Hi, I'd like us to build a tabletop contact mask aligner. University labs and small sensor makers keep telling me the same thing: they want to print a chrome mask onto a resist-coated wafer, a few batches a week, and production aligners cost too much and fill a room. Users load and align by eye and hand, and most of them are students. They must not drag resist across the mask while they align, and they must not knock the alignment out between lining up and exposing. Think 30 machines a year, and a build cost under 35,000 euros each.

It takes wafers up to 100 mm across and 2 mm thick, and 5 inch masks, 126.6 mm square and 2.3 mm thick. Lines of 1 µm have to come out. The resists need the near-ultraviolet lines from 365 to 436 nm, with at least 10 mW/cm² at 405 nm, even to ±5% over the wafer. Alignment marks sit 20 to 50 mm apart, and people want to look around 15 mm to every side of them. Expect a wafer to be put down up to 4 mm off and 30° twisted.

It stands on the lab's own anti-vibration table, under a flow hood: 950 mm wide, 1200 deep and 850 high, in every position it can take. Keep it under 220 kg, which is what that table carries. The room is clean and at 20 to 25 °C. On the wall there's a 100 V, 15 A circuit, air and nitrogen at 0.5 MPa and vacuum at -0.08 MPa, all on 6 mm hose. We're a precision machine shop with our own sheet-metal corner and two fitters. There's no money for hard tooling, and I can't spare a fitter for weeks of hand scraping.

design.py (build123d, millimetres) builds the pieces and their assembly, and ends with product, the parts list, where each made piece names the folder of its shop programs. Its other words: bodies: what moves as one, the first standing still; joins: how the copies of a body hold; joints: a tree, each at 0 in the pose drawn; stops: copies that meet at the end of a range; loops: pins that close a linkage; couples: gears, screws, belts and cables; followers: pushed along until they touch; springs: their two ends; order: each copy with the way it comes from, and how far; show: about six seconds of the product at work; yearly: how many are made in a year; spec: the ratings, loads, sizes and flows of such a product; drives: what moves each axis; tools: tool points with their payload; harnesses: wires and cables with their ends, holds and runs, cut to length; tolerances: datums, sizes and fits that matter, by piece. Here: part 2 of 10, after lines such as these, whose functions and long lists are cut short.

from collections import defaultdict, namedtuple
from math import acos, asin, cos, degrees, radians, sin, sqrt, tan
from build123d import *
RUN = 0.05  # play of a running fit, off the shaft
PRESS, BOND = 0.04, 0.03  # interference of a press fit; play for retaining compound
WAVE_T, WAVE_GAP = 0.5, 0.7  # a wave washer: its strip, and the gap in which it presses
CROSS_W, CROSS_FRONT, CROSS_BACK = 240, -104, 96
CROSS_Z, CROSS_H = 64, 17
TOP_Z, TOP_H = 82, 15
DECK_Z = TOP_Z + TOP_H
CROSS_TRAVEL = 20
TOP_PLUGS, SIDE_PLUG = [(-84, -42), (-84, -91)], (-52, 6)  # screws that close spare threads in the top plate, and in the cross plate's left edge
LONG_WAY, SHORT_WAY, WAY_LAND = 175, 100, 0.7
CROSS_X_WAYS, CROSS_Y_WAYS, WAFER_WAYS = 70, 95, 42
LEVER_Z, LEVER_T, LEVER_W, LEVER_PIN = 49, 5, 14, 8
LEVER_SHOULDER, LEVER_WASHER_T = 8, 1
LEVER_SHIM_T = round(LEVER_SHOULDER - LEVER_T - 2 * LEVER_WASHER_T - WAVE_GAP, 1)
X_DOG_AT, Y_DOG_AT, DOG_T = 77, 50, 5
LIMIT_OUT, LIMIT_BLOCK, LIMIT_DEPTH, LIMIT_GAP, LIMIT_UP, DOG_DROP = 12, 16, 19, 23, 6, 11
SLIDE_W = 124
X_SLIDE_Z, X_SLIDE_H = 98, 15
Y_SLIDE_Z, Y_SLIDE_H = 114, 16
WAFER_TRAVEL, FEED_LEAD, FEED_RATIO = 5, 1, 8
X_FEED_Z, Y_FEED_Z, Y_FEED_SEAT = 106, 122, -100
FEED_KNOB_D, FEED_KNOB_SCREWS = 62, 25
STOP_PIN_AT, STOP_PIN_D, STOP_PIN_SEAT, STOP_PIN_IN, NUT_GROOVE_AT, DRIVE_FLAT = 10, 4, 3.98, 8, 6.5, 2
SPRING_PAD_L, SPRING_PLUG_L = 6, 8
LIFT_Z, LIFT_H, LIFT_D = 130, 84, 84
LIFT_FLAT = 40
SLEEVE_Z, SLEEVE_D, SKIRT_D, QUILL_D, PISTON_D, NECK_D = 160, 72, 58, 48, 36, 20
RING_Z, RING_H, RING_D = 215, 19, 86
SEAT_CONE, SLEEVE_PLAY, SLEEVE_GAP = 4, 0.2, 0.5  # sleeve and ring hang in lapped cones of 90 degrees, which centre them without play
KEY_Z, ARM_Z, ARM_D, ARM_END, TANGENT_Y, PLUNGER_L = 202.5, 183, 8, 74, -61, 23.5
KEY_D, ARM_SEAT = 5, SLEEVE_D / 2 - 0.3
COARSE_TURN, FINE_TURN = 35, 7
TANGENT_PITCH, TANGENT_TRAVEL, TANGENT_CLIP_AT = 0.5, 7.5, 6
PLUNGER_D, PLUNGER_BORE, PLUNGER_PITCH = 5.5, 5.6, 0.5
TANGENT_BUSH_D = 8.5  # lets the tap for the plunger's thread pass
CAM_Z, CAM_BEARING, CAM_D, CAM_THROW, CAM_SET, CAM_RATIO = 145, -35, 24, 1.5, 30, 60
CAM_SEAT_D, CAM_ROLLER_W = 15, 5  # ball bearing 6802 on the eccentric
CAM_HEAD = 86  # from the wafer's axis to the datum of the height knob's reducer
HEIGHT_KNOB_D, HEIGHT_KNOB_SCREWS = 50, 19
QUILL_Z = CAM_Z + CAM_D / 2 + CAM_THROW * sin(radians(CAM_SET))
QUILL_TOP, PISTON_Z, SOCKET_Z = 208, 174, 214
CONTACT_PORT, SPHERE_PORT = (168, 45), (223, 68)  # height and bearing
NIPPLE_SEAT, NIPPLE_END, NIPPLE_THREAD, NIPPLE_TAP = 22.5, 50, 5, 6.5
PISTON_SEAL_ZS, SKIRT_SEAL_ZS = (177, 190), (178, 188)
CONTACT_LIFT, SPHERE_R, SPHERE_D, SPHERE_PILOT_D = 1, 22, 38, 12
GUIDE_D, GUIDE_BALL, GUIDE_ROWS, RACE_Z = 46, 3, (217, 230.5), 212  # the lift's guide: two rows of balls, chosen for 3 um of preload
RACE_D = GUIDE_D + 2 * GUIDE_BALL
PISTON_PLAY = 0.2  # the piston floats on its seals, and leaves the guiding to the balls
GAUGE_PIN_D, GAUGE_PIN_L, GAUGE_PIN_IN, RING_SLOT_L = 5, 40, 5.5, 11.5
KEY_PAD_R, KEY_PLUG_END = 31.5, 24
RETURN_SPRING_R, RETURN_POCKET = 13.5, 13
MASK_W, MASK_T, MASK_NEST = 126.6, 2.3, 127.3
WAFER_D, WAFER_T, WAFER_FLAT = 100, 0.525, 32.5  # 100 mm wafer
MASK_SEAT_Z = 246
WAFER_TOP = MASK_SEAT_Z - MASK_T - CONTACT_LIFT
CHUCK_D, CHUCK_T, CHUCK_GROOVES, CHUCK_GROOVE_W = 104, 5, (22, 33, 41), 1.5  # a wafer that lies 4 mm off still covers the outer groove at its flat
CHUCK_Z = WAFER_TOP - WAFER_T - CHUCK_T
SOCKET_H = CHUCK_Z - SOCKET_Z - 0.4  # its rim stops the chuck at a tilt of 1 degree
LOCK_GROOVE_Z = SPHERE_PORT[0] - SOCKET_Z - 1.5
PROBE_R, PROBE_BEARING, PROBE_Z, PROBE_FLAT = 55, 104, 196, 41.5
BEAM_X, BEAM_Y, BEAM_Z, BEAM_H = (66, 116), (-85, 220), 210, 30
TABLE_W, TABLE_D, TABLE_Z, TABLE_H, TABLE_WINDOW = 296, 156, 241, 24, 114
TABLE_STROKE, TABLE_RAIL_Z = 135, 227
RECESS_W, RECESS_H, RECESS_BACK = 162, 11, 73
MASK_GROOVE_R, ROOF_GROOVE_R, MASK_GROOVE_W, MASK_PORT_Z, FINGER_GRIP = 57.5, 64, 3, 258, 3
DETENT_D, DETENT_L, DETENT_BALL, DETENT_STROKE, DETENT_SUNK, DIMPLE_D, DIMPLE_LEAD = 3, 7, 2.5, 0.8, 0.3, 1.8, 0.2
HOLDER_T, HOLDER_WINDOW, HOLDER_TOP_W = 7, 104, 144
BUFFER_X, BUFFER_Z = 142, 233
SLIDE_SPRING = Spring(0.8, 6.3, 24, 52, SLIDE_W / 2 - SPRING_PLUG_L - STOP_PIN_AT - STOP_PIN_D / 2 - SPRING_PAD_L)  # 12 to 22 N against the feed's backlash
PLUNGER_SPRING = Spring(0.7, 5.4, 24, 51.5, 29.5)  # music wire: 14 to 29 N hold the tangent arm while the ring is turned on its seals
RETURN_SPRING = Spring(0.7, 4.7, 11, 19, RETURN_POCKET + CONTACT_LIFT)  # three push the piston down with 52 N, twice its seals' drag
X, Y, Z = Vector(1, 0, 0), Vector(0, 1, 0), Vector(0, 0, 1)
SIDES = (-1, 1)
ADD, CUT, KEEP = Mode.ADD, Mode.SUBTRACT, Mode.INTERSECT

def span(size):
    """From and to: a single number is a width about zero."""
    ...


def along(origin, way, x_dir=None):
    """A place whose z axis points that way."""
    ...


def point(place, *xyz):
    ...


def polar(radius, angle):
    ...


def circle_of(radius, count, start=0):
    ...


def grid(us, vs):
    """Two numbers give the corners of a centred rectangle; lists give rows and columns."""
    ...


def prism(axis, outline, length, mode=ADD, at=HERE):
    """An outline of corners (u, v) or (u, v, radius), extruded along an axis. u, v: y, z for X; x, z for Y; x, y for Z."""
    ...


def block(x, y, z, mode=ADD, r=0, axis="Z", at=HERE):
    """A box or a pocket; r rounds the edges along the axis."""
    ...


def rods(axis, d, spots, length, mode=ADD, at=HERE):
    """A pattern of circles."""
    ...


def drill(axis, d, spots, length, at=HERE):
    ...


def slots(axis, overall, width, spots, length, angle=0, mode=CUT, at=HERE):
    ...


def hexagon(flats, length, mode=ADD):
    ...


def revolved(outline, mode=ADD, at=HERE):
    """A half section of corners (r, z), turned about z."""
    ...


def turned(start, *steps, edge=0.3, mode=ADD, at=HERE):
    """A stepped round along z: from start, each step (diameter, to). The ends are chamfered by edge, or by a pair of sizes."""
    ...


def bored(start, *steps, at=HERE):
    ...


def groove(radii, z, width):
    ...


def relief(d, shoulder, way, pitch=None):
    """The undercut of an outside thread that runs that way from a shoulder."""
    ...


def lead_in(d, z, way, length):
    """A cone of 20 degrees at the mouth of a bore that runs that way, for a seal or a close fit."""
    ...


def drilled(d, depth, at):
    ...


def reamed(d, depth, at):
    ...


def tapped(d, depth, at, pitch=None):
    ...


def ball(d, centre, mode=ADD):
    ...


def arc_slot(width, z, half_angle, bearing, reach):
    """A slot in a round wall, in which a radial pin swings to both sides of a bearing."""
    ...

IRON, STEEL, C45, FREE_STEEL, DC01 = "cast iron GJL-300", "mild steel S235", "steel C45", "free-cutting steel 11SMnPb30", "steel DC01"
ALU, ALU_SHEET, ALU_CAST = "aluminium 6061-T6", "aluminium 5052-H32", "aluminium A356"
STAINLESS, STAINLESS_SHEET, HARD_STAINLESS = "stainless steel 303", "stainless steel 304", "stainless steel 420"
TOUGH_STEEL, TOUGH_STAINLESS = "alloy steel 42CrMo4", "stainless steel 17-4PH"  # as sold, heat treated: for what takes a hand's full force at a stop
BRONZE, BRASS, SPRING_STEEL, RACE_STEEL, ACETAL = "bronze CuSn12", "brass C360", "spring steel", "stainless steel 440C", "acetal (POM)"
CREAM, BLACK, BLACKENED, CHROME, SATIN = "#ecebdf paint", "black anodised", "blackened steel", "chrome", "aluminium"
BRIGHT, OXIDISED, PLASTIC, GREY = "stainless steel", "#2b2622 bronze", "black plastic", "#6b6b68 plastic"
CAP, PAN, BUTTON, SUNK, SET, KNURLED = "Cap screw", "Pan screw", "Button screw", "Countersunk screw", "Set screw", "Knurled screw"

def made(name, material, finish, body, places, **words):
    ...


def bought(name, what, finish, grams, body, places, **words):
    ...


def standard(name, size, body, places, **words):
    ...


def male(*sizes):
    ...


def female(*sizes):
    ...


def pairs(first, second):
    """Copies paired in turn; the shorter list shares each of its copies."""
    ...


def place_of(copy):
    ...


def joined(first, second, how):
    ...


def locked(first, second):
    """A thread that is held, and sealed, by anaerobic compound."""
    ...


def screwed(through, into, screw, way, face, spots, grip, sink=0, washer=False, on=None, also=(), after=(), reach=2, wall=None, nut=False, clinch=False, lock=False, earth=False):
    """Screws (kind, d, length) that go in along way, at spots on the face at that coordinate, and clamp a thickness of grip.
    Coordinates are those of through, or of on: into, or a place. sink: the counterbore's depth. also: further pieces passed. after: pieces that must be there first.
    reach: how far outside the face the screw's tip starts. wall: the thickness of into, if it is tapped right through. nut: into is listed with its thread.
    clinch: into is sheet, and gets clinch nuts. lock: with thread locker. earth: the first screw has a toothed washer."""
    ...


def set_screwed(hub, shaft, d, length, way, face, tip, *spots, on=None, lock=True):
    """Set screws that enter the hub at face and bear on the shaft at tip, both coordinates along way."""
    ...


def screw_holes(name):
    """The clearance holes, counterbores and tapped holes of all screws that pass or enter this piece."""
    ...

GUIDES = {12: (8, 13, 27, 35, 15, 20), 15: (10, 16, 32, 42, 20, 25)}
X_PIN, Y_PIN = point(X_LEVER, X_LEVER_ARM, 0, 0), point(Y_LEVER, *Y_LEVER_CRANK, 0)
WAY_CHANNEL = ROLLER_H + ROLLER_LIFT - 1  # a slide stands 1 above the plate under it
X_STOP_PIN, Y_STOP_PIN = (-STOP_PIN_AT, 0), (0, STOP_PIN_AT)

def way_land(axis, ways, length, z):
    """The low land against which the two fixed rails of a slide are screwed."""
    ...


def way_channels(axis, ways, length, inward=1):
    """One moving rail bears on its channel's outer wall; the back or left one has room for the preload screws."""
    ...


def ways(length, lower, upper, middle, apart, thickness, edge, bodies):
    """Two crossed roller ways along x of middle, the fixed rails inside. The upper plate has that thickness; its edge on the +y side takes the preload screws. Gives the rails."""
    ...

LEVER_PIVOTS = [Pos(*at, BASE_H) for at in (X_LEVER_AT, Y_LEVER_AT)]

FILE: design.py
bought("Lever washer", "bronze thrust washer 8 x 18 x 1", "bronze", 2, "frame", [at * Pos(0, 0, z) for z in (0, LEVER_WASHER_T + LEVER_T) for at in LEVER_PIVOTS])
LEVER_WAVE_WASHERS = standard("Wave washer M8", "DIN137 M8", "frame", [at * Pos(0, 0, 2 * LEVER_WASHER_T + LEVER_T) for at in LEVER_PIVOTS])
bought("Lever shim", f"shim washer DIN 988 8 x 14 x {LEVER_SHIM_T}", "steel", 0.25, "frame", [at * Pos(0, 0, LEVER_SHOULDER - LEVER_SHIM_T) for at in LEVER_PIVOTS])
made("X lever pin", TOUGH_STEEL, BLACKENED, "x lever", Pos(X_PIN + Z * LEVER_T), threads=[male(6, 0.75, 0, -4.8)])
made("Y lever pin", TOUGH_STEEL, BLACKENED, "y lever", Pos(Y_PIN + Z * LEVER_T), threads=[male(6, 0.75, 0, -4.8)])
locked("Lever pivot", "Base")
locked(["X lever pin", "Lever stem-1", "Y lever pin", "Lever stem-2"], ["X lever", "Y lever"])

# Each axis has a dog between two limit screws; z points out of the plate's edge, y up.
LIMITS = [along((X_DOG_AT, CROSS_FRONT, CROSS_Z + LIMIT_UP), -Y), along((-CROSS_W / 2, Y_DOG_AT, TOP_Z + LIMIT_UP - 0.5), -X, -Y)]
LIMIT_HALVES = [limit * Rot(0, 0, turn) for limit in LIMITS for turn in (0, 180)]
LIMIT_BODIES, LIMIT_BLOCKS = ("cross slide", "cross slide", "stage", "stage"), ["Left limit block", "Right limit block"]
for side, name in zip(SIDES, LIMIT_BLOCKS):
    made(name, ALU, SATIN, LIMIT_BODIES[::2], [limit * Pos(side * LIMIT_GAP, 0, 0) for limit in LIMITS], threads=[female(6, 1, (0, 0, LIMIT_OUT), (side * LIMIT_BLOCK, 0, LIMIT_OUT))])
    screwed(name, ["Cross plate", "Top plate"], (CAP, 3, 8), -Z, 3, [(side * -7, LIMIT_UP)], 3)
    screwed(name, ["Cross plate", "Top plate"], (CAP, 3, 20), -Z, LIMIT_DEPTH, [(side * LIMIT_BLOCK / 2, LIMIT_UP)], 15.5, sink=LIMIT_DEPTH - 15.5)
made("Limit screw", TOUGH_STAINLESS, CHROME, LIMIT_BODIES, [half * along((CROSS_TRAVEL + DOG_T / 2, 0, LIMIT_OUT), X) for half in LIMIT_HALVES], threads=[male(6, 1, 0, 42)])
standard("Limit nut", "ISO4032 M6", LIMIT_BODIES, [half * along((LIMIT_GAP + LIMIT_BLOCK, 0, LIMIT_OUT), X) for half in LIMIT_HALVES])
made("Limit dog", STEEL, CHROME, ("frame", "cross slide"), [limit * Pos(0, -DOG_DROP, 0) for limit in LIMITS])
screwed("Limit dog", ["Sole plate", "Cross plate"], (CAP, 3, 20), -Z, 16, grid(13, [0]), 13, sink=3)
screwed("Top plate", "Top plate", (SET, 4, 5), -Z, TOP_H, TOP_PLUGS, 0, wall=TOP_H - WAY_CHANNEL + 0.5, lock=True)
screwed("Cross plate", "Cross plate", (PAN, 3, 6), X, -CROSS_W / 2, [SIDE_PLUG], 0, lock=True)

# ---------------------------------------------------------------- wafer slides and their feeds

# A feed's datum is the seat of its barrel, z toward the knob.
FEEDS = [along((CROSS_W / 2, 0, X_FEED_Z), X), along((0, Y_FEED_SEAT, Y_FEED_Z), -Y)]
# A slide's axis: the middle of the slide at the feed's height, z toward the knob, y up.
SLIDE_AXES = [along((0, 0, X_FEED_Z), X), along((0, 0, Y_FEED_Z), -Y)]
SLIDE_SPRING_ENDS = (SPRING_PLUG_L - SLIDE_W / 2, SPRING_PLUG_L - SLIDE_W / 2 + SLIDE_SPRING.fitted_length)


def feed_line(axis, screw_room):
    """The nut's seat at the knob's end, the spring's bore at the other, and the slot whose ends meet the stop pin."""
    near, far = axis * Pos(0, 0, SLIDE_W / 2), axis * along((0, 0, -SLIDE_W / 2), -Z)
    reamed(10, 12, near)
    drilled(6.8, screw_room, near)
    tapped(8, SPRING_PLUG_L + 3, far)
    drilled(6.8, SLIDE_W / 2 - STOP_PIN_AT + WAFER_TRAVEL - 1, far)
    slots("Y", 2 * WAFER_TRAVEL + STOP_PIN_D, 5, [(0, -STOP_PIN_AT)], (-axis.position.Z, 3.5), angle=90, at=axis)


def make_x_slide():
    with BuildPart() as part:
        block(SLIDE_W, SLIDE_W, (0, X_SLIDE_H))
        way_land("Y", WAFER_WAYS, SLIDE_W, X_SLIDE_H)
        way_channels("X", WAFER_WAYS, SLIDE_W)
        feed_line(Pos(0, 0, -X_SLIDE_Z) * SLIDE_AXES[0], 26)
        reamed(STOP_PIN_SEAT, STOP_PIN_IN + WAY_LAND, Pos(*Y_STOP_PIN, X_SLIDE_H + WAY_LAND))
        screw_holes("X slide")
    return part.part


def make_y_slide():
    with BuildPart() as part:
        block(SLIDE_W, SLIDE_W, (0, Y_SLIDE_H))
        way_channels("Y", WAFER_WAYS, SLIDE_W)
        feed_line(Pos(0, 0, -Y_SLIDE_Z) * SLIDE_AXES[1], 46)
        screw_holes("Y slide")
    return part.part


def make_feed_bracket():
    """Its origin is at the foot of the X slide's front face."""
    with BuildPart() as part:
        reach, axis = Y_FEED_SEAT + SLIDE_W / 2, Y_FEED_Z - X_SLIDE_Z
        block(44, (-6, 0), (0, X_SLIDE_H))
        prism("X", [(0, 0), (0, X_SLIDE_H), (reach + 20, X_SLIDE_H), (reach + 20, axis + 10), (reach, axis + 10), (reach, axis - 10), (reach + axis - 10, 0)], 22)
        drill("Y", 14, [(0, axis)], (reach, reach + 20))
        screw_holes("Feed bracket")
    return part.part


def make_feed_barrel():
    with BuildPart() as part:
        turned(-16, (14, 0), (20, 28), edge=(0.7, 0.3))
        relief(14, 0, -1, 1)
        bored(-16, (8, 20), (15, 22), (16, 28))
        drilled(3, 3, along((0, -10, 10), -Y))  # for a hook spanner
    return part.part


def make_feed_screw():
    """The slide's spring draws its collar onto the barrel's shoulder."""
    with BuildPart() as part:
        turned(-76, (6, -28), (8 - RUN, 20), (12, 24 - RUN), (5 - BOND, 34), edge=(0.7, 0.5))
        relief(6, -28, -1)
        block(6, (DRIVE_FLAT, 3), (26, 34), CUT)
    return part.part


def make_feed_nut():
    with BuildPart() as part:
        turned(-11.5, (10 + PRESS, 0), (13, 2), edge=(0.5, 0.3))
        groove((4.5, 6), -NUT_GROOVE_AT, 3.2)  # for its set screw
        bored(-11.5, (6, 2))
    return part.part


def make_spring_pad():
    """z = 0 is the spring's seat; the far end bears on the stop pin."""
    with BuildPart() as part:
        turned(-4, (4.4, 0), (6.5, SPRING_PAD_L))
    return part.part


def make_reducer_case(nose):
    with BuildPart() as part:
        turned(24, (nose, 28), (26, 42))
        bored(24, (10, 32), (18, 38), (10, 42))
    return part.part


def make_reducer_output(flange, name):
    with BuildPart() as part:
        turned(24, (10 - RUN, 32 + RUN), (17, 38 - RUN), (10 - RUN, 42.5), (flange, 45.5))
        bored(24, (5, 35))
        block(4, (DRIVE_FLAT, 3), (27, 35))
        bored(37, (7, 40), (5, 45.5))
        screw_holes(name)
    return part.part


def make_reducer_input(end):
    with BuildPart() as part:
        turned(37 + RUN, (6.5, 40 - RUN), (5 - RUN, 47), (5, end))
    return part.part


def make_feed_knob():
    with BuildPart() as part:
        turned(30, (FEED_KNOB_D, 50), edge=1.2)
        drill("Z", 12, circle_of(FEED_KNOB_D / 2 + 5, 12), (30, 50))
        bored(30, (57, 45.5), (13, 50))
        screw_holes("Feed knob")
    return part.part


def make_fine_knob():
    with BuildPart() as part:
        turned(50.5, (12, 57), (26, 68), edge=(0.5, 1))
        reamed(5, 13, along((0, 0, 50.5), -Z))
        screw_holes("Fine knob")
    return part.part


SLIDES, SLIDE_BODIES, FEED_SEATS = ["X slide", "Y slide"], ("x slide", "y slide"), ("stage", "x slide")
for name, body, z, axis in zip(SLIDES, SLIDE_BODIES, (X_SLIDE_Z, Y_SLIDE_Z), SLIDE_AXES):
    made(name, C45, "#8b8e8c steel", body, Pos(0, 0, z), threads=[female(8, 1.25, *(point(axis, 0, -z, depth - SLIDE_W / 2) for depth in (0, SPRING_PLUG_L + 3)))])
WAFER_X_RAILS = ways(SHORT_WAY, "Top plate", "X slide", Pos(0, 0, DECK_Z), WAFER_WAYS, X_SLIDE_H, SLIDE_W / 2, FEED_SEATS)
WAFER_Y_RAILS = ways(SHORT_WAY, "X slide", "Y slide", Pos(0, 0, X_SLIDE_Z + X_SLIDE_H) * Rot(0, 0, 90), WAFER_WAYS, Y_SLIDE_H, SLIDE_W / 2, SLIDE_BODIES)
bought("Slide stop pin", f"hardened dowel pin ISO 8734, {STOP_PIN_D} m6 x 20", "steel", 2, FEED_SEATS, [Pos(*X_STOP_PIN, DECK_Z - STOP_PIN_IN), Pos(*Y_STOP_PIN, X_SLIDE_Z + X_SLIDE_H - STOP_PIN_IN)])
joined("Slide stop pin", ["Top plate", "X slide"], "press")
made("Spring pad", BRASS, "brass", FEED_SEATS, [axis * Pos(0, 0, SLIDE_SPRING_ENDS[1]) for axis in SLIDE_AXES])
made("Slide spring", SPRING_STEEL, "steel", SLIDE_BODIES, [axis * Pos(0, 0, SLIDE_SPRING_ENDS[0]) for axis in SLIDE_AXES])
standard("Spring plug", f"ISO4026 M8x{SPRING_PLUG_L}", SLIDE_BODIES, [axis * along((0, 0, -SLIDE_W / 2), -Z) for axis in SLIDE_AXES], finish=BLACKENED)
locked("Spring plug", SLIDES)
FEED_BRACKET = Pos(0, -SLIDE_W / 2, X_SLIDE_Z)
made("Feed bracket", STEEL, "#8b8e8c steel", "x slide", FEED_BRACKET, threads=[female(14, 1, *(point(FEED_BRACKET.inverse() * FEEDS[1], 0, 0, z) for z in (0, -20)))])
screwed("Feed bracket", "X slide", (CAP, 3, 8), Y, -6, grid(33, (4, 11)), 3, sink=3)

FEED_SCREWS, FEED_FINES = ("x screw", "y screw"), ("x fine", "y fine")
FEED_REDUCER = f"planetary ball reducer {FEED_RATIO}:1 with dial flange"
made("Feed barrel", BRASS, CHROME, FEED_SEATS, FEEDS, threads=[male(14, 1, 0, -16), female(16, 1, 28, 22)])
made("Feed screw", STAINLESS, BRIGHT, FEED_SCREWS, FEEDS, threads=[male(6, FEED_LEAD, -29, -76)])
made("Feed nut", BRONZE, "bronze", SLIDE_BODIES, [axis * Pos(0, 0, SLIDE_W / 2) for axis in SLIDE_AXES], threads=[female(6, FEED_LEAD, 2, -11.5)])
bought("Feed reducer case", FEED_REDUCER, "brass", 40, FEED_SEATS, FEEDS, threads=[male(16, 1, 28, 24)])
bought("Feed reducer output", FEED_REDUCER, "steel", 45, FEED_SCREWS, FEEDS)
bought("Feed reducer input", FEED_REDUCER, "steel", 5, FEED_FINES, FEEDS)
made("Feed knob", ALU, BLACK, FEED_SCREWS, FEEDS)
made("Fine knob", ALU, BLACK, FEED_FINES, FEEDS)
joined("Feed nut", SLIDES, "press")
for slide, nut in pairs(SLIDES, "Feed nut"):
    set_screwed(slide, nut, 3, 3, Y, X_SLIDE_Z - X_FEED_Z, -4.5, (0, -NUT_GROOVE_AT), on=place_of(nut))
joined("Feed screw", "Feed reducer output", "glue")
locked("Feed reducer case", "Feed barrel")
screwed("Feed knob", "Feed reducer output", (CAP, 2.5, 5), -Z, 50, circle_of(FEED_KNOB_SCREWS, 3, 70), 2, sink=2.5)
set_screwed("Fine knob", "Feed reducer input", 3, 3, Y, -6, -2.5, (0, 54))


# ---------------------------------------------------------------- lift, rotation and chuck

CAM_LINE = Pos(0, 0, CAM_Z) * Rot(0, 0, CAM_BEARING) * along((0, 0, 0), X)  # z outward, y up
CAM_REDUCER = CAM_LINE * Pos(0, 0, CAM_HEAD)
TANGENT = Pos(0, TANGENT_Y, ARM_Z)
FORK_W, FORK_GAP, FORK_FRONT, FORK_SCREWS, FORK_SEAT = 50, 25, -7, grid(38, 16), 36
RING_LEVER_Z, RING_LEVER_L = 9, 78
RING_PILOT_D, RING_PILOT_L, RING_THREAD_L = 6, 5, 6.5  # takes the lever's bending off its thread
RING_LEVER_SEATS = [Rot(0, 0, angle) * along((0, -RING_D / 2, RING_LEVER_Z), -Y) for angle in (-60, 0, 60)]
RETURN_SPRINGS = circle_of(RETURN_SPRING_R, 3, 90)
PISTON_H = QUILL_TOP - CONTACT_LIFT - PISTON_Z
CAM_CENTRE, CAM_HUB_D, CAM_SCREW_AT, CAM_FLAT = polar(CAM_THROW, CAM_SET), 17, 12, 3.25
PROBE_SIDE = Rot(0, 0, PROBE_BEARING - 90)
PROBE_PLACE = PROBE_SIDE * Pos(0, PROBE_R, PROBE_Z)
GAUGE_PIN_Z = SPHERE_PORT[0]
GAUGE_PIN_LINE = PROBE_SIDE * along((0, 0, GAUGE_PIN_Z), Y)  # z is the radius
KEY_PAD_LINE = PROBE_SIDE * along((0, KEY_PAD_R, GAUGE_PIN_Z), -X)  # z runs from the gauge pin's axis to the spring's plug
GUIDE_BALLS = [Rot(0, 0, (PROBE_BEARING + SPHERE_PORT[1]) / 2 + angle) * along(((GUIDE_D + GUIDE_BALL) / 2, 0, z), X) for z in GUIDE_ROWS for angle in range(0, 360, 60)]
LIFT_PORTS = [Rot(0, 0, bearing) * along((0, 0, z), X) for z, bearing in (CONTACT_PORT, SPHERE_PORT)]  # z outward, y up
QUILL_PORT_Z = ARM_Z - CAM_Z - CAM_D / 2
TANGENT_BUSH_L = FORK_W / 2 - ARM_D / 2 - TANGENT_CLIP_AT - TANGENT_TRAVEL
# Slots in which a radial pin swings: width, height in the piece, half angle and bearing.
SLEEVE_SLOT = (KEY_D + 0.1, KEY_Z - SLEEVE_Z, COARSE_TURN, -90)
HOUSING_SLOTS = {
    "arm": (ARM_D + 0.1, ARM_Z - LIFT_Z, FINE_TURN, -90),
    "key pin": (KEY_D + 1, KEY_Z - LIFT_Z, COARSE_TURN + FINE_TURN + 1, -90),
    "nipple": (10, CONTACT_PORT[0] - 0.75 - LIFT_Z, COARSE_TURN + FINE_TURN, CONTACT_PORT[1]),
}


def nipple_seat(port):
    bored(NIPPLE_SEAT, (7, QUILL_D / 2), at=port)
    tapped(5, NIPPLE_TAP, port * Pos(0, 0, NIPPLE_SEAT))


def nipple_thread(port):
    return female(5, 0.8, *(point(port, 0, 0, NIPPLE_SEAT - depth) for depth in (0, NIPPLE_TAP)))


def seat_cone(d, top, mode):
    """A cone of 90 degrees that opens upward from a round of that diameter."""
    revolved([(0, top), (d / 2 + SEAT_CONE, top), (d / 2 - 1, top - SEAT_CONE - 1), (0, top - SEAT_CONE - 1)], mode)


def make_lift_housing():
    with BuildPart() as part:
        turned(0, (LIFT_D + 22, 8), (LIFT_D, LIFT_H - 6), (LIFT_D + 4, LIFT_H), edge=0.5)
        bored(0, (56, SLEEVE_Z - SLEEVE_GAP - LIFT_Z), (SLEEVE_D, LIFT_H))
        seat_cone(SLEEVE_D, LIFT_H, CUT)
        drill("Y", 5, [(x, z + ARM_Z - LIFT_Z) for x, z in FORK_SCREWS], (-LIFT_D / 2, -FORK_SEAT))  # spot faces
        for slot in HOUSING_SLOTS.values():
            arc_slot(*slot, LIFT_D / 2 + 1)
        cam_line = Pos(0, 0, -LIFT_Z) * CAM_LINE
        block(80, (-16, 17), (LIFT_FLAT, 60), CUT, at=cam_line)
        bored(-LIFT_D / 2 - 1, (12, 0), (16, LIFT_FLAT), at=cam_line)
        screw_holes("Lift housing")
    return part.part


def make_rotation_sleeve():
    with BuildPart() as part:
        rim, top = LIFT_Z + LIFT_H - SLEEVE_Z, RING_Z - SLEEVE_GAP - SLEEVE_Z
        turned(0, (SLEEVE_D - SLEEVE_PLAY, rim), (SLEEVE_D + 2 * SEAT_CONE, top), edge=(0.6, 0))
        seat_cone(SLEEVE_D, rim, ADD)
        bored(0, (SKIRT_D, top))
        seat_cone(SKIRT_D, RING_Z - SLEEVE_Z, CUT)
        for z, width in ((KEY_Z - SLEEVE_Z, 6), (ARM_Z - SLEEVE_Z, 5.6)):  # reliefs, so that the seals pass the slot and the hole unharmed
            revolved([(SKIRT_D / 2 + deep, z + side * (width / 2 + run)) for side, run, deep in ((-1, 1.2, 0), (-1, 0, 0.45), (1, 0, 0.45), (1, 1.2, 0))], CUT)
        arc_slot(*SLEEVE_SLOT, SLEEVE_D / 2 + 1)
        notch = [polar(SLEEVE_D, CONTACT_PORT[1] + side * (COARSE_TURN + 9)) for side in SIDES]
        prism("Z", [(0, 0), *notch], (0, CONTACT_PORT[0] + 5 - SLEEVE_Z), CUT)  # the contact air's nipple swings here
        bored(0, (6, ARM_SEAT), (ARM_D + 0.5, SLEEVE_D / 2), at=radial(ARM_Z - SLEEVE_Z))
    return part.part


def make_rotation_ring():
    with BuildPart() as part:
        turned(SLEEVE_Z + 0.5 - RING_Z, (SKIRT_D - RUN, 0), (RING_D, RING_H), edge=0.8)
        groove((SKIRT_D / 2 - 0.4, SKIRT_D / 2), -SEAT_CONE - 1.2, 2.4)  # run-out for the wheel
        seat_cone(SKIRT_D, 0, ADD)
        bored(SLEEVE_Z - RING_Z, (QUILL_D, RACE_Z - RING_Z), (RACE_D, RING_H))  # the outer race of the lift's guide
        lead_in(RACE_D, RING_H, -1, 1.5)
        lead_in(QUILL_D, RACE_Z - RING_Z, -1, (RACE_D - QUILL_D) / 2 / tan(radians(20)))
        drill("Y", KEY_D, [(0, KEY_Z - RING_Z)], (-SKIRT_D / 2, 0))
        groove((SKIRT_D / 2 - 1, SKIRT_D / 2), ARM_Z - RING_Z, 4)  # takes the wafer's vacuum from the arm
        drill("Y", 2.5, [(0, ARM_Z - RING_Z)], (-SKIRT_D / 2, 0))
        for z in SKIRT_SEAL_ZS:
            groove((SKIRT_D / 2 - 1.25, SKIRT_D / 2), z - RING_Z, 2)  # for an O-ring 55.5 x 1.5, squeezed 15%
        slots("X", 25, 6.5, [(0, SLEEVE_Z - RING_Z)], (0, RING_D / 2), angle=90, at=Rot(0, 0, CONTACT_PORT[1]))
        slots("X", RING_SLOT_L, 7, [(0, SPHERE_PORT[0] - RING_Z)], (0, RING_D / 2), angle=90, at=Rot(0, 0, SPHERE_PORT[1]))
        slots("Y", RING_SLOT_L, GAUGE_PIN_D + 0.5, [(-0.25, GAUGE_PIN_Z - RING_Z)], (0, RING_D / 2), angle=90, at=PROBE_SIDE)  # its one flank keys the socket
        block(RING_D, (PROBE_FLAT, RING_D), (0, RING_H), CUT, at=PROBE_SIDE)
        bored(0, (6.8, KEY_PLUG_END - SPRING_PLUG_L - 2), (8, KEY_PLUG_END - 1), (9, RING_D / 2), at=Pos(0, 0, -RING_Z) * KEY_PAD_LINE)
        for seat in RING_LEVER_SEATS:
            drilled(RING_PILOT_D, RING_PILOT_L + 1, seat)
            tapped(5, RING_PILOT_L + RING_THREAD_L + 1.5, seat)
        screw_holes("Rotation ring")
    return part.part


def make_ring_lever():
    with BuildPart() as part:
        turned(-RING_PILOT_L - RING_THREAD_L, (5, -RING_PILOT_L), (RING_PILOT_D - BOND, 0), (7, RING_LEVER_L), (5, RING_LEVER_L + 7), edge=0.6)
        relief(5, -RING_PILOT_L, -1)
        relief(5, RING_LEVER_L, 1)
    return part.part


def make_ring_knob():
    with BuildPart() as part:
        turned(0, (16, 12), edge=1)
        drill("Z", 1.5, circle_of(8.3, 16), (0, 12))
        bored(0, (5, 9))
    return part.part


def make_key_pin():
    """Limits the coarse turn, keeps the ring down and keys the quill. z is the radius."""
    with BuildPart() as part:
        turned(QUILL_D / 2 - 2, (3 - RUN, QUILL_D / 2 + 0.3), (KEY_D, LIFT_D / 2 + 0.5), (7, LIFT_D / 2 + 4.5))
        block(1, 8, (LIFT_D / 2 + 3, LIFT_D / 2 + 5), CUT)
    return part.part


def make_quill():
    with BuildPart() as part:
        top = QUILL_TOP - QUILL_Z
        turned(0, (QUILL_D - RUN, top), edge=0.5)
        bored(CONTACT_PORT[0] - QUILL_Z - 3, (25, PISTON_Z - QUILL_Z), (PISTON_D, top))
        lead_in(PISTON_D, top, -1, 1.5)
        nipple_seat(port := Pos(0, 0, -QUILL_Z) * LIFT_PORTS[0])
        bored(0, (2.5, NIPPLE_SEAT), at=port)
        slots("Y", 7, 3, [(0, QUILL_PORT_Z)], (-QUILL_D / 2, 0), angle=90)  # passes the wafer's vacuum
        slots("Y", 20, 3, [(0, top)], (-QUILL_D / 2, 2.5 - QUILL_D / 2), angle=90)
        screw_holes("Quill")
    return part.part


def make_quill_cap():
    with BuildPart() as part:
        turned(0, (QUILL_D - 0.5, 4))
        bored(0, (NECK_D + 1, 4))
        drill("Z", 2.5, [(0, -RETURN_SPRING_R)], (0, 4))  # vents the room over the piston
        screw_holes("Quill cap")
    return part.part


def make_lift_piston():
    with BuildPart() as part:
        neck = SOCKET_Z - PISTON_Z
        turned(0, (PISTON_D - PISTON_PLAY, PISTON_H), (NECK_D, neck), (10, neck + 6), edge=0.7)
        relief(10, neck, 1, 0.75)
        for z in PISTON_SEAL_ZS:
            groove((PISTON_D / 2 - 1.7, PISTON_D / 2), z - PISTON_Z, 2.7)  # for an O-ring 32.5 x 2
        groove((PISTON_D / 2 - 1, PISTON_D / 2), ARM_Z - PISTON_Z, 5)
        drill("Y", 2.5, [(0, ARM_Z - PISTON_Z)], (-PISTON_D / 2, 0))
        drilled(4, SOCKET_Z + 8 - ARM_Z, Pos(0, 0, neck + 6))  # the wafer's vacuum goes up the middle
        drill("Z", 5, RETURN_SPRINGS, (PISTON_H - RETURN_POCKET, PISTON_H))
    return part.part

def make_lift_nipple():
    """Reaches through the housing to the quill, or through the ring to the socket. z is the radius."""
    with BuildPart() as part:
        turned(NIPPLE_SEAT - NIPPLE_THREAD, (5, NIPPLE_SEAT), (6 - RUN, NIPPLE_END - 6), edge=(0.6, 0))
        relief(5, NIPPLE_SEAT, -1)
        hexagon(8, (NIPPLE_END - 6, NIPPLE_END))
        bored(NIPPLE_SEAT - NIPPLE_THREAD, (2, NIPPLE_SEAT + 8))
        drilled(3, NIPPLE_END - NIPPLE_SEAT - 7, Pos(0, 0, NIPPLE_END))
        tapped(5, 5.2, Pos(0, 0, NIPPLE_END))
    return part.part


def make_levelling_socket():
    """Its outside is the inner race of the lift's guide: quill and piston only push it."""
    with BuildPart() as part:
        turned(0, (GUIDE_D, SOCKET_H))
        ball(2 * SPHERE_R, (0, 0, WAFER_TOP - SOCKET_Z), CUT)
        bored(0, (10, 7), (12, SOCKET_H))
        groove((9.5, 14), LOCK_GROOVE_Z + 4, 8)  # vacuum here locks the sphere
        nipple_seat(Pos(0, 0, -SOCKET_Z) * LIFT_PORTS[1])  # the drill's point opens into the groove
        reamed(GAUGE_PIN_D, GAUGE_PIN_IN, Pos(0, 0, -SOCKET_Z) * GAUGE_PIN_LINE * Pos(0, 0, GUIDE_D / 2))
    return part.part


def make_ball_cage():
    """z = 0 at the socket's foot. The nipple and the gauge pin pass through it, and keep it from creeping."""
    with BuildPart() as part:
        low, high = (z - SOCKET_Z for z in GUIDE_ROWS)
        turned(low - 2.5, (RACE_D - 1, high + 2.5))
        bored(0, (GUIDE_D + 1, SOCKET_H))
        for pocket in GUIDE_BALLS:
            bored(-GUIDE_BALL, (GUIDE_BALL + 0.1, GUIDE_BALL), at=Pos(0, 0, -SOCKET_Z) * pocket)
        for window in (LIFT_PORTS[1], GAUGE_PIN_LINE):
            bored(0, (8.5, RACE_D), at=Pos(0, 0, -SOCKET_Z) * window)
    return part.part


def make_levelling_sphere():
    """Its centre, the origin, lies in the wafer's top face, so that levelling doesn't shift the wafer."""
    with BuildPart() as part:
        top = CHUCK_Z - WAFER_TOP
        ball(2 * SPHERE_R, (0, 0, 0))
        turned(1.5 - SPHERE_R, (SPHERE_D, top), mode=KEEP)
        turned(top, (SPHERE_PILOT_D - RUN, top + 1.5), edge=(0, 0.3))
        bored(-SPHERE_R, (3, 0))
        screw_holes("Levelling sphere")
    return part.part


def make_wafer_chuck():
    with BuildPart() as part:
        turned(0, (CHUCK_D, CHUCK_T))  # wafer chuck 100
        for radius in CHUCK_GROOVES:
            groove((radius - CHUCK_GROOVE_W / 2, radius + CHUCK_GROOVE_W / 2), CHUCK_T, 1.4)
        for angle in (0, 90):
            block(2 * CHUCK_GROOVES[-1], CHUCK_GROOVE_W, (CHUCK_T - 0.7, CHUCK_T), CUT, at=Rot(0, 0, angle))
        bored(0, (SPHERE_PILOT_D, 2), (2.5, CHUCK_T))
        screw_holes("Wafer chuck")
    return part.part


def make_wafer():
    with BuildPart() as part:
        turned(0, (WAFER_D, WAFER_T), edge=0)
        block(WAFER_D, (-WAFER_D, -sqrt(WAFER_D**2 - WAFER_FLAT**2) / 2), (0, WAFER_T), CUT)
    return part.part


def make_tangent_fork():
    """Its origin lies where the tangent screw's axis crosses the arm; its hollow back sits on the housing."""
    with BuildPart() as part:
        block(FORK_W, (FORK_FRONT, -TANGENT_Y - FORK_SEAT + 1), (-15, 13))
        drill("Z", LIFT_D, [(0, -TANGENT_Y)], (-15, 13))
        block(FORK_GAP, (FORK_FRONT, -TANGENT_Y), (-7, 13), CUT)
        drill("X", TANGENT_BUSH_D, [(0, 0)], (-FORK_W / 2, 0))
        drill("X", 8, [(0, 0)], (0, FORK_W / 2))
        screw_holes("Tangent fork")
    return part.part


def make_tangent_bush():
    """The tangent screw's nut; the screw's clip meets its inner end."""
    with BuildPart() as part:
        turned(-TANGENT_BUSH_L, (TANGENT_BUSH_D + PRESS, 0), (10, 1))
        bored(-TANGENT_BUSH_L, (5, 1))
    return part.part


def make_tangent_arm():
    with BuildPart() as part:
        turned(SKIRT_D / 2 + 0.3, (6, ARM_SEAT), (ARM_D, ARM_END), edge=0.4)
        relief(6, ARM_SEAT, -1, 0.5)
        bored(SKIRT_D / 2, (2.5, ARM_END))  # carries the wafer's vacuum
        drilled(4.2, 30, Pos(0, 0, ARM_END))
        tapped(5, 6, Pos(0, 0, ARM_END))
    return part.part


def make_elbow(d=5, sides=(1,)):
    """Push-in elbow with a thread of that size; the hose leaves along +x. With both sides it is a branch tee."""
    with BuildPart() as part:
        turned(-4, (d, 0), edge=0)
        hexagon(8, (0, 4))
        turned(4, (9, 14))
        for side in sides:
            rods("X", 8.5, [(0, 9)], (0, side * 15))
            rods("X", 9.5, [(0, 9)], (side * 15, side * 17))
        bored(-4, (0.4 * d + 0.4, 9))
        drill("X", 2.5, [(0, 9)], (min(-2, 17 * sides[0]), 17))
    return part.part


def make_tangent_screw():
    with BuildPart() as part:
        turned(2, (4, TANGENT_CLIP_AT - 0.65), (5, 53), (21, 64), edge=(0, 1))
        ball(4, (0, 0, 2))
        groove((1.6, 3), TANGENT_CLIP_AT - 0.325, 0.65)  # for a DIN 6799 clip
    return part.part


def make_tangent_lock_nut():
    """Run up against the bush, it locks the fine rotation."""
    with BuildPart() as part:
        turned(0, (11, 3), (20, 7), edge=0.5)
        bored(0, (5, 7))
    return part.part


def make_plunger_barrel():
    with BuildPart() as part:
        turned(-12, (8, 0), (10, 35), edge=(0.4, 0.6))
        groove((4.6, 5), 31, 0.6)
        relief(8, 0, -1, PLUNGER_PITCH)
        bored(-12, (PLUNGER_BORE, ARM_D / 2 + PLUNGER_L + PLUNGER_SPRING.fitted_length - FORK_W / 2))
    return part.part


def make_plunger():
    with BuildPart() as part:
        turned(PLUNGER_D / 2, (PLUNGER_D, PLUNGER_L), edge=(0, 0.3))
        ball(PLUNGER_D, (0, 0, PLUNGER_D / 2))
    return part.part


def make_cam_barrel():
    with BuildPart() as part:
        turned(29, (16, 90), edge=0.7)
        relief(16, LIFT_FLAT, -1, 1)
        relief(16, 62, 1, 1)
        block(22, 22, (LIFT_FLAT, 62))
        bored(29, (8, 90))
    return part.part


def make_ring_nut():
    with BuildPart() as part:
        turned(0, (21, 8), edge=1)
        bored(0, (16, 8))
        for angle in range(0, 360, 60):
            drill("X", 3, [(0, 4)], (0, 11), at=Rot(0, 0, angle))
    return part.part


def make_cam_sleeve():
    with BuildPart() as part:
        turned(78, (24, 95), (21, CAM_HEAD + 28))
        bored(78, (16, 92), (15, 94), (8.5, CAM_HEAD + 20 - WAVE_GAP), (17, CAM_HEAD + 22), (18, CAM_HEAD + 28))
    return part.part


def make_cam_shaft():
    with BuildPart() as part:
        turned(-40, (8 - RUN, CAM_HEAD + 20), (14, CAM_HEAD + 24), (5 - BOND, CAM_HEAD + 34), edge=0.5)
        block(8, (CAM_FLAT, 4), (CAM_SCREW_AT - 3.5, CAM_SCREW_AT + 3.5), CUT)
        block(6, (DRIVE_FLAT, 3), (CAM_HEAD + 26, CAM_HEAD + 34), CUT)
    return part.part


def make_height_cam():
    """The eccentric carries a ball bearing, whose outer ring rolls under the quill and drags it neither way."""
    with BuildPart() as part:
        turned(-CAM_ROLLER_W / 2 - 1, (CAM_SEAT_D, CAM_ROLLER_W / 2), (CAM_HUB_D, 16), edge=0.5)
        drill("Z", 8, [(-CAM_CENTRE[0], -CAM_CENTRE[1])], 32)
        screw_holes("Height cam")
    return part.part


def make_height_knob():
    with BuildPart() as part:
        turned(30, (HEIGHT_KNOB_D, 57), edge=1.2)
        bored(30, (45, 45.5), (8, 57))
        screw_holes("Height knob")
    return part.part


def make_height_dial():
    with BuildPart() as part:
        turned(57.5, (34, 62), edge=0.8)
        bored(57.5, (22, 62))
    return part.part


def make_height_fine_knob():
    with BuildPart() as part:
        turned(57.5, (22 + PRESS, 62), (28, 85))
        bored(57.5, (5, 78), (16, 85))
        screw_holes("Height fine knob")
    return part.part


def make_height_cap():
    with BuildPart() as part:
        turned(79, (16 + PRESS, 85), (26, 93), edge=0.8)
    return part.part


def make_probe_clamp():
    """Hangs on the back of the ring and turns with it, so that the probe stays under the socket's gauge pin."""
    with BuildPart() as part:
        flat, low, high = PROBE_FLAT - PROBE_R, RING_Z + 1 - PROBE_Z, RING_Z + RING_H - 1 - PROBE_Z
        prism("X", [(-10, 0), (9, 0), (9, 13), (-5, 13), (-5, high), (flat, high), (flat, low), (-10, low)], 24)
        bored(0, (8, 13))
        drill("Y", 10, [(0, GAUGE_PIN_Z - 0.25 - PROBE_Z)], (flat, 0))
        screw_holes("Probe clamp")
    return part.part


def make_probe():
    with BuildPart() as part:
        turned(-42, (12, -6), (8, 16))
        bored(-16, (4, 16))
    return part.part


def make_probe_plunger():
    with BuildPart() as part:
        turned(-32, (4 - RUN, 0))  # a flat tip
    return part.part


def radial(z, radius=0):
    """A place on the front of the lift, z pointing outward."""
    return along((0, -radius, z), -Y)


made("Lift housing", ALU, BLACK, "y slide", Pos(0, 0, LIFT_Z), threads=[female(16, 1, *(point(Pos(0, 0, -LIFT_Z) * CAM_LINE, 0, 0, s) for s in (LIFT_FLAT, 28)))])
screwed("Lift housing", "Y slide", (CAP, 4, 14), -Z, 8, [*circle_of(LIFT_D / 2 + 6.5, 2, 30), *circle_of(LIFT_D / 2 + 6.5, 2, 102)], 8, washer=True, reach=LIFT_H, wall=Y_SLIDE_H)
made("Rotation sleeve", BRONZE, OXIDISED, "sleeve", Pos(0, 0, SLEEVE_Z), threads=[female(6, 0.5, (0, -ARM_SEAT, ARM_Z - SLEEVE_Z), (0, -SKIRT_D / 2, ARM_Z - SLEEVE_Z))])
made("Rotation ring", RACE_STEEL, BRIGHT, "ring", Pos(0, 0, RING_Z),
     threads=[*(female(5, 0.8, *(point(seat, 0, 0, -RING_PILOT_L - depth) for depth in (1.5, RING_THREAD_L + 1.5))) for seat in RING_LEVER_SEATS),
              female(8, 1.25, *(point(Pos(0, 0, -RING_Z) * KEY_PAD_LINE, 0, 0, KEY_PLUG_END - depth) for depth in (1, SPRING_PLUG_L + 2))),
              female(KEY_D, 0.5, (0, -SKIRT_D / 2, KEY_Z - RING_Z), (0, -QUILL_D / 2, KEY_Z - RING_Z))])
made("Ring lever", TOUGH_STAINLESS, BRIGHT, "ring", radial(RING_Z + RING_LEVER_Z, RING_D / 2), threads=[male(5, 0.8, -RING_PILOT_L, -RING_PILOT_L - RING_THREAD_L), male(5, 0.8, RING_LEVER_L, RING_LEVER_L + 7)])
bought("Ring knob", "knurled knob 16 M5", PLASTIC, 4, "ring", radial(RING_Z + RING_LEVER_Z, RING_D / 2 + RING_LEVER_L), threads=[female(5, 0.8, 0, 9)])
made("Key pin", TOUGH_STAINLESS, BRIGHT, "ring", radial(KEY_Z), threads=[male(KEY_D, 0.5, SKIRT_D / 2 + 1, QUILL_D / 2 + 0.3)])
locked("Key pin", "Rotation ring")
made("Quill", BRONZE, "bronze", "quill", Pos(0, 0, QUILL_Z), threads=[nipple_thread(Pos(0, 0, -QUILL_Z) * LIFT_PORTS[0])])
made("Quill cap", BRONZE, "bronze", "quill", Pos(0, 0, QUILL_TOP))
screwed("Quill cap", "Quill", (CAP, 2, 6), -Z, 4, circle_of(20.7, 4, 45), 2, sink=2)
made("Lift piston", STAINLESS, BRIGHT, "piston", Pos(0, 0, PISTON_Z), threads=[male(10, 0.75, SOCKET_Z - PISTON_Z, SOCKET_Z - PISTON_Z + 6)])
made("Return spring", SPRING_STEEL, "steel", "piston", [Pos(*at, QUILL_TOP - RETURN_SPRING.fitted_length) for at in RETURN_SPRINGS])
standard("Piston seal", "ORING 32.5x2", "piston", [Pos(0, 0, z) for z in PISTON_SEAL_ZS])  # 50 Shore, greased
standard("Skirt seal", "ORING 55.5x1.5", "ring", [Pos(0, 0, z) for z in SKIRT_SEAL_ZS])  # 50 Shore, greased
made("Levelling socket", RACE_STEEL, BRIGHT, "piston", Pos(0, 0, SOCKET_Z), threads=[female(10, 0.75, 0, 7), nipple_thread(Pos(0, 0, -SOCKET_Z) * LIFT_PORTS[1])])
made("Lift nipple", BRASS, "nickel", ("quill", "piston"), LIFT_PORTS, threads=[male(5, 0.8, NIPPLE_SEAT, NIPPLE_SEAT - NIPPLE_THREAD), female(5, 0.8, NIPPLE_END, NIPPLE_END - 4.5)])
locked("Lift nipple", ["Quill", "Levelling socket"])
locked("Levelling socket", "Lift piston")
made("Ball cage", BRASS, "brass", "piston", Pos(0, 0, SOCKET_Z))  # it rolls half as far as the socket, and is drawn moving with it
standard("Guide ball", f"BALL {GUIDE_BALL}", "piston", GUIDE_BALLS)
bought("Gauge pin", f"hardened ground shaft {GAUGE_PIN_D} f7 x {GAUGE_PIN_L}", "steel", 6, "piston", GAUGE_PIN_LINE * Pos(0, 0, GUIDE_D / 2 - GAUGE_PIN_IN))
joined("Gauge pin", "Levelling socket", "glue")
KEY_SPRING_SEAT = KEY_PAD_LINE * Pos(0, 0, GAUGE_PIN_D / 2 + SPRING_PAD_L)
KEY_PAD, = made("Spring pad", BRASS, "brass", "ring", KEY_SPRING_SEAT * Rot(180, 0, 0))
made("Key spring", SPRING_STEEL, "steel", "ring", KEY_SPRING_SEAT)
KEY_PLUG, = standard("Spring plug", f"ISO4026 M8x{SPRING_PLUG_L}", "ring", KEY_PAD_LINE * Pos(0, 0, KEY_PLUG_END))
locked(KEY_PLUG, "Rotation ring")
made("Levelling sphere", HARD_STAINLESS, BRIGHT, "chuck", Pos(0, 0, WAFER_TOP))
made("Wafer chuck", ALU, BLACK, "chuck", Pos(0, 0, CHUCK_Z))
screwed("Wafer chuck", "Levelling sphere", (SUNK, 3, 8), -Z, CHUCK_T, circle_of(13, 4, 45), CHUCK_T - 0.6, sink=0.6)
bought("Wafer", "silicon wafer 100 mm", "#5a6070 steel", 10, "chuck", Pos(0, 0, CHUCK_Z + CHUCK_T), prop=True)
joined("Wafer", "Wafer chuck", "rests")  # in work, vacuum holds it

made("Tangent fork", ALU, BLACK, "y slide", TANGENT, threads=[female(8, PLUNGER_PITCH, (FORK_W / 2, 0, 0), (FORK_GAP / 2, 0, 0))])
screwed("Tangent fork", "Lift housing", (CAP, 3, 30), Y, FORK_FRONT, FORK_SCREWS, -TANGENT_Y - FORK_SEAT - FORK_FRONT - 6, sink=6, wall=10)
made("Tangent bush", BRONZE, OXIDISED, "y slide", TANGENT * along((-FORK_W / 2, 0, 0), -X), threads=[female(5, TANGENT_PITCH, 1, -TANGENT_BUSH_L)])
joined("Tangent bush", "Tangent fork", "press")
made("Tangent arm", TOUGH_STAINLESS, BRIGHT, "sleeve", radial(ARM_Z), threads=[male(6, 0.5, ARM_SEAT, SKIRT_D / 2 + 0.3), female(5, 0.8, ARM_END, ARM_END - 6)])
locked("Tangent arm", "Rotation sleeve")
LIFT_ELBOWS = [radial(ARM_Z, ARM_END) * Rot(0, 0, 215), *(port * Pos(0, 0, NIPPLE_END) * Rot(0, 0, turn) for port, turn in zip(LIFT_PORTS, (-25, -90)))]
ARM_ELBOW, SOCKET_ELBOW = bought("Hose elbow", "push-in elbow M5 for 4 mm hose", "dark grey plastic", 4, ("sleeve", "piston"), LIFT_ELBOWS[::2], threads=[male(5, 0.8, 0, -4)])
# Set to 0.002 dm3/(s bar), the throttle passes 0.2 l/min: the piston rises at 2 mm/s, and sinks as slowly.
CONTACT_THROTTLE, = bought("Contact throttle", "elbow needle throttle M5 with lock nut, both ways, 0 to 0.02 dm3/(s bar), 4 mm hose", "nickel", 9, "quill", LIFT_ELBOWS[1], threads=[male(5, 0.8, 0, -4)])
LIFT_FITTINGS = [ARM_ELBOW, CONTACT_THROTTLE, SOCKET_ELBOW]
made("Tangent screw", TOUGH_STAINLESS, CHROME, "tangent screw", TANGENT * along((-ARM_D / 2, 0, 0), -X), threads=[male(5, TANGENT_PITCH, TANGENT_CLIP_AT, 42)])
TANGENT_CLIP, = standard("E-clip 3.2", "DIN6799 3.2", "tangent screw", TANGENT * along((0.6 - ARM_D / 2 - TANGENT_CLIP_AT, 0, 0), -X, -Z))
made("Tangent lock nut", STAINLESS, CHROME, "tangent lock", TANGENT * along((-FORK_W / 2 - 1 - TANGENT_TRAVEL, 0, 0), -X), threads=[female(5, TANGENT_PITCH, 0, 7)])
made("Plunger barrel", BRASS, CHROME, "y slide", TANGENT * along((FORK_W / 2, 0, 0), X), threads=[male(8, PLUNGER_PITCH, 0, -12)])
made("Plunger", STAINLESS, BRIGHT, "plunger", TANGENT * along((ARM_D / 2, 0, 0), X))
made("Plunger spring", SPRING_STEEL, "steel", "y slide", TANGENT * along((ARM_D / 2 + PLUNGER_L, 0, 0), X))

HEIGHT_REDUCER = f"planetary ball reducer {CAM_RATIO}:1 with dial flange"
made("Cam barrel", BRASS, "#8b8e8c steel", "y slide", CAM_LINE, threads=[male(16, 1, LIFT_FLAT, 29), male(16, 1, 62, 90)])
made("Ring nut", STAINLESS, BRIGHT, "y slide", [CAM_LINE * Pos(0, 0, s) for s in (62, 70)], threads=[female(16, 1, 0, 8)])
made("Cam sleeve", STAINLESS, BRIGHT, "y slide", CAM_LINE, threads=[female(16, 1, 78, 92), female(18, 1, CAM_HEAD + 28, CAM_HEAD + 22)])
bought("Cam bush", "sintered bronze bush 8 x 12 x 12", "bronze", 5, "y slide", CAM_LINE * Pos(0, 0, -41))
joined("Cam bush", "Lift housing", "press")
CAM_WAVE_WASHER, = standard("Wave washer M8", "DIN137 M8", "y slide", CAM_REDUCER * Pos(0, 0, 20 - WAVE_T))
made("Cam shaft", STAINLESS, BRIGHT, "cam", CAM_LINE)
ECCENTRIC = CAM_LINE * Pos(*CAM_CENTRE)
made("Height cam", STAINLESS, BRIGHT, "cam", ECCENTRIC)
set_screwed("Height cam", "Cam shaft", 3, 3, -Y, CAM_HUB_D / 2 + CAM_CENTRE[1], CAM_FLAT, (0, CAM_SCREW_AT), on=CAM_LINE)
standard("Cam bearing inner", "BEARING 6802", "cam", ECCENTRIC * Pos(0, 0, -CAM_ROLLER_W / 2))
standard("Cam bearing outer", "BEARING 6802", "cam roller", ECCENTRIC * Pos(0, 0, -CAM_ROLLER_W / 2))
joined("Cam bearing inner", "Height cam", "press")
bought("Height reducer case", HEIGHT_REDUCER, "brass", 40, "y slide", CAM_REDUCER, threads=[male(18, 1, 28, 24)])
bought("Height reducer output", HEIGHT_REDUCER, "steel", 35, "cam", CAM_REDUCER)
bought("Height reducer input", HEIGHT_REDUCER, "steel", 6, "height fine", CAM_REDUCER)
joined("Cam shaft", "Height reducer output", "glue")
locked(["Cam barrel", "Height reducer case"], ["Lift housing", "Cam sleeve"])
made("Height knob", ALU, BLACK, "cam", CAM_REDUCER)
screwed("Height knob", "Height reducer output", (CAP, 2.5, 5), -Z, 57, circle_of(HEIGHT_KNOB_SCREWS, 3, 30), 2, sink=9.5)
made("Height fine knob", ALU, BLACK, "height fine", CAM_REDUCER)
made("Height dial", ALU, SATIN, "height fine", CAM_REDUCER)
made("Height cap", ALU, SATIN, "height fine", CAM_REDUCER)
joined(["Height dial", "Height cap"], "Height fine knob", "press")
set_screwed("Height fine knob", "Height reducer input", 4, 10, Y, -14, -2.5, (0, 68))

PROBE = "length gauge, 12 mm stroke, 0.1 um, sprung plunger"
made("Probe clamp", ALU, BLACK, "ring", PROBE_PLACE)
bought("Probe", PROBE, GREY, 35, "ring", PROBE_PLACE)
bought("Probe plunger", PROBE, BRIGHT, 4, "probe plunger", PROBE_PLACE * Pos(0, 0, GAUGE_PIN_Z - GAUGE_PIN_D / 2 - PROBE_Z))
screwed("Probe clamp", "Rotation ring", (CAP, 3, 14), -Y, -5, grid(17, [RING_Z + RING_H - 4.5 - PROBE_Z]), PROBE_R - PROBE_FLAT - 5)
set_screwed("Probe clamp", "Probe", 3, 3, -Y, 9, 4, (0, 7), lock=False)


# ---------------------------------------------------------------- mask table

TABLE_RAIL_L, TABLE_PORTS, TABLE_BORE, TABLE_PISTON_AT, TABLE_PISTON_L = 295, (7.5, 192.5), (28, 176), 34.5, 8
TABLE_SWITCHES = (TABLE_PISTON_AT, TABLE_PISTON_AT + TABLE_STROKE)  # each over the piston's magnet, at one end of the stroke
BEAM_MIDDLE = sum(BEAM_Y) / 2
SKIRT_X = BEAM_X[1] + GUIDES[12][1]
HOLDER_Z = TABLE_Z + RECESS_H - HOLDER_T
HOLDER_Y = (-76, RECESS_BACK)
# Four sprung balls in the gibs' flanks lift the holder onto the table's roof, where the mask's vacuum clamps it, so that the wafer can't raise it at contact.
# The two at the back bear on the rims of dimples, and so draw it home.
GIB_Y, DETENT_UP, DETENTS_APART = -5, 4, 90
GIBS = [Pos(side * RECESS_W / 2, GIB_Y, TABLE_Z) * Rot(0, 0, 90 - 90 * side) for side in SIDES]
FLANK_X, FLANK_GAP = HOLDER_TOP_W / 2 - HOLDER_T + DETENT_UP, RUN / sqrt(2)
DETENT_SEATS = [along((FLANK_X + RUN / 2 - RECESS_W / 2, y, RECESS_H - HOLDER_T + DETENT_UP - RUN / 2), Z - X, Y) for y in span(DETENTS_APART)]
DETENTS = [gib * at * Pos(0, 0, -DETENT_SUNK) for gib in GIBS for at in DETENT_SEATS]
DIMPLE_DIP = DETENT_BALL / 2 - sqrt((DETENT_BALL / 2) ** 2 - (DIMPLE_D / 2 - DIMPLE_LEAD) ** 2)
BALLS_OUT = [DETENT_SUNK + FLANK_GAP + DIMPLE_DIP * (at.position.Y > 0) for at in DETENTS]
MASK_PORT = along((0, TABLE_D / 2, MASK_PORT_Z - TABLE_Z), Y)
CATCH_X, CATCH_Y, CATCH_W, CATCH_T, CATCH_REACH, CATCH_TURN = 61, 69, 7, 4.5, 9, 180  # outside the chuck's path
CATCH_SUNK, CATCH_WAVE = 0.5, 0.5
CATCH_GAP = MASK_T + 0.3  # from the seat to the lips: 0.2 over the thickest mask
CATCH_CORNERS = {"back right catch": (1, 1), "front left catch": (-1, -1), "back left catch": (-1, 1), "front right catch": (1, -1)}
CATCHES = [Pos(side * CATCH_X, end * CATCH_Y, MASK_SEAT_Z + CATCH_SUNK) * Rot(0, 0, 90 - 90 * end) for side, end in CATCH_CORNERS.values()]
BUFFER_SEATS = [along((BUFFER_X - SKIRT_X, end * TABLE_D / 2, BUFFER_Z - TABLE_RAIL_Z), Y * end) for end in SIDES]
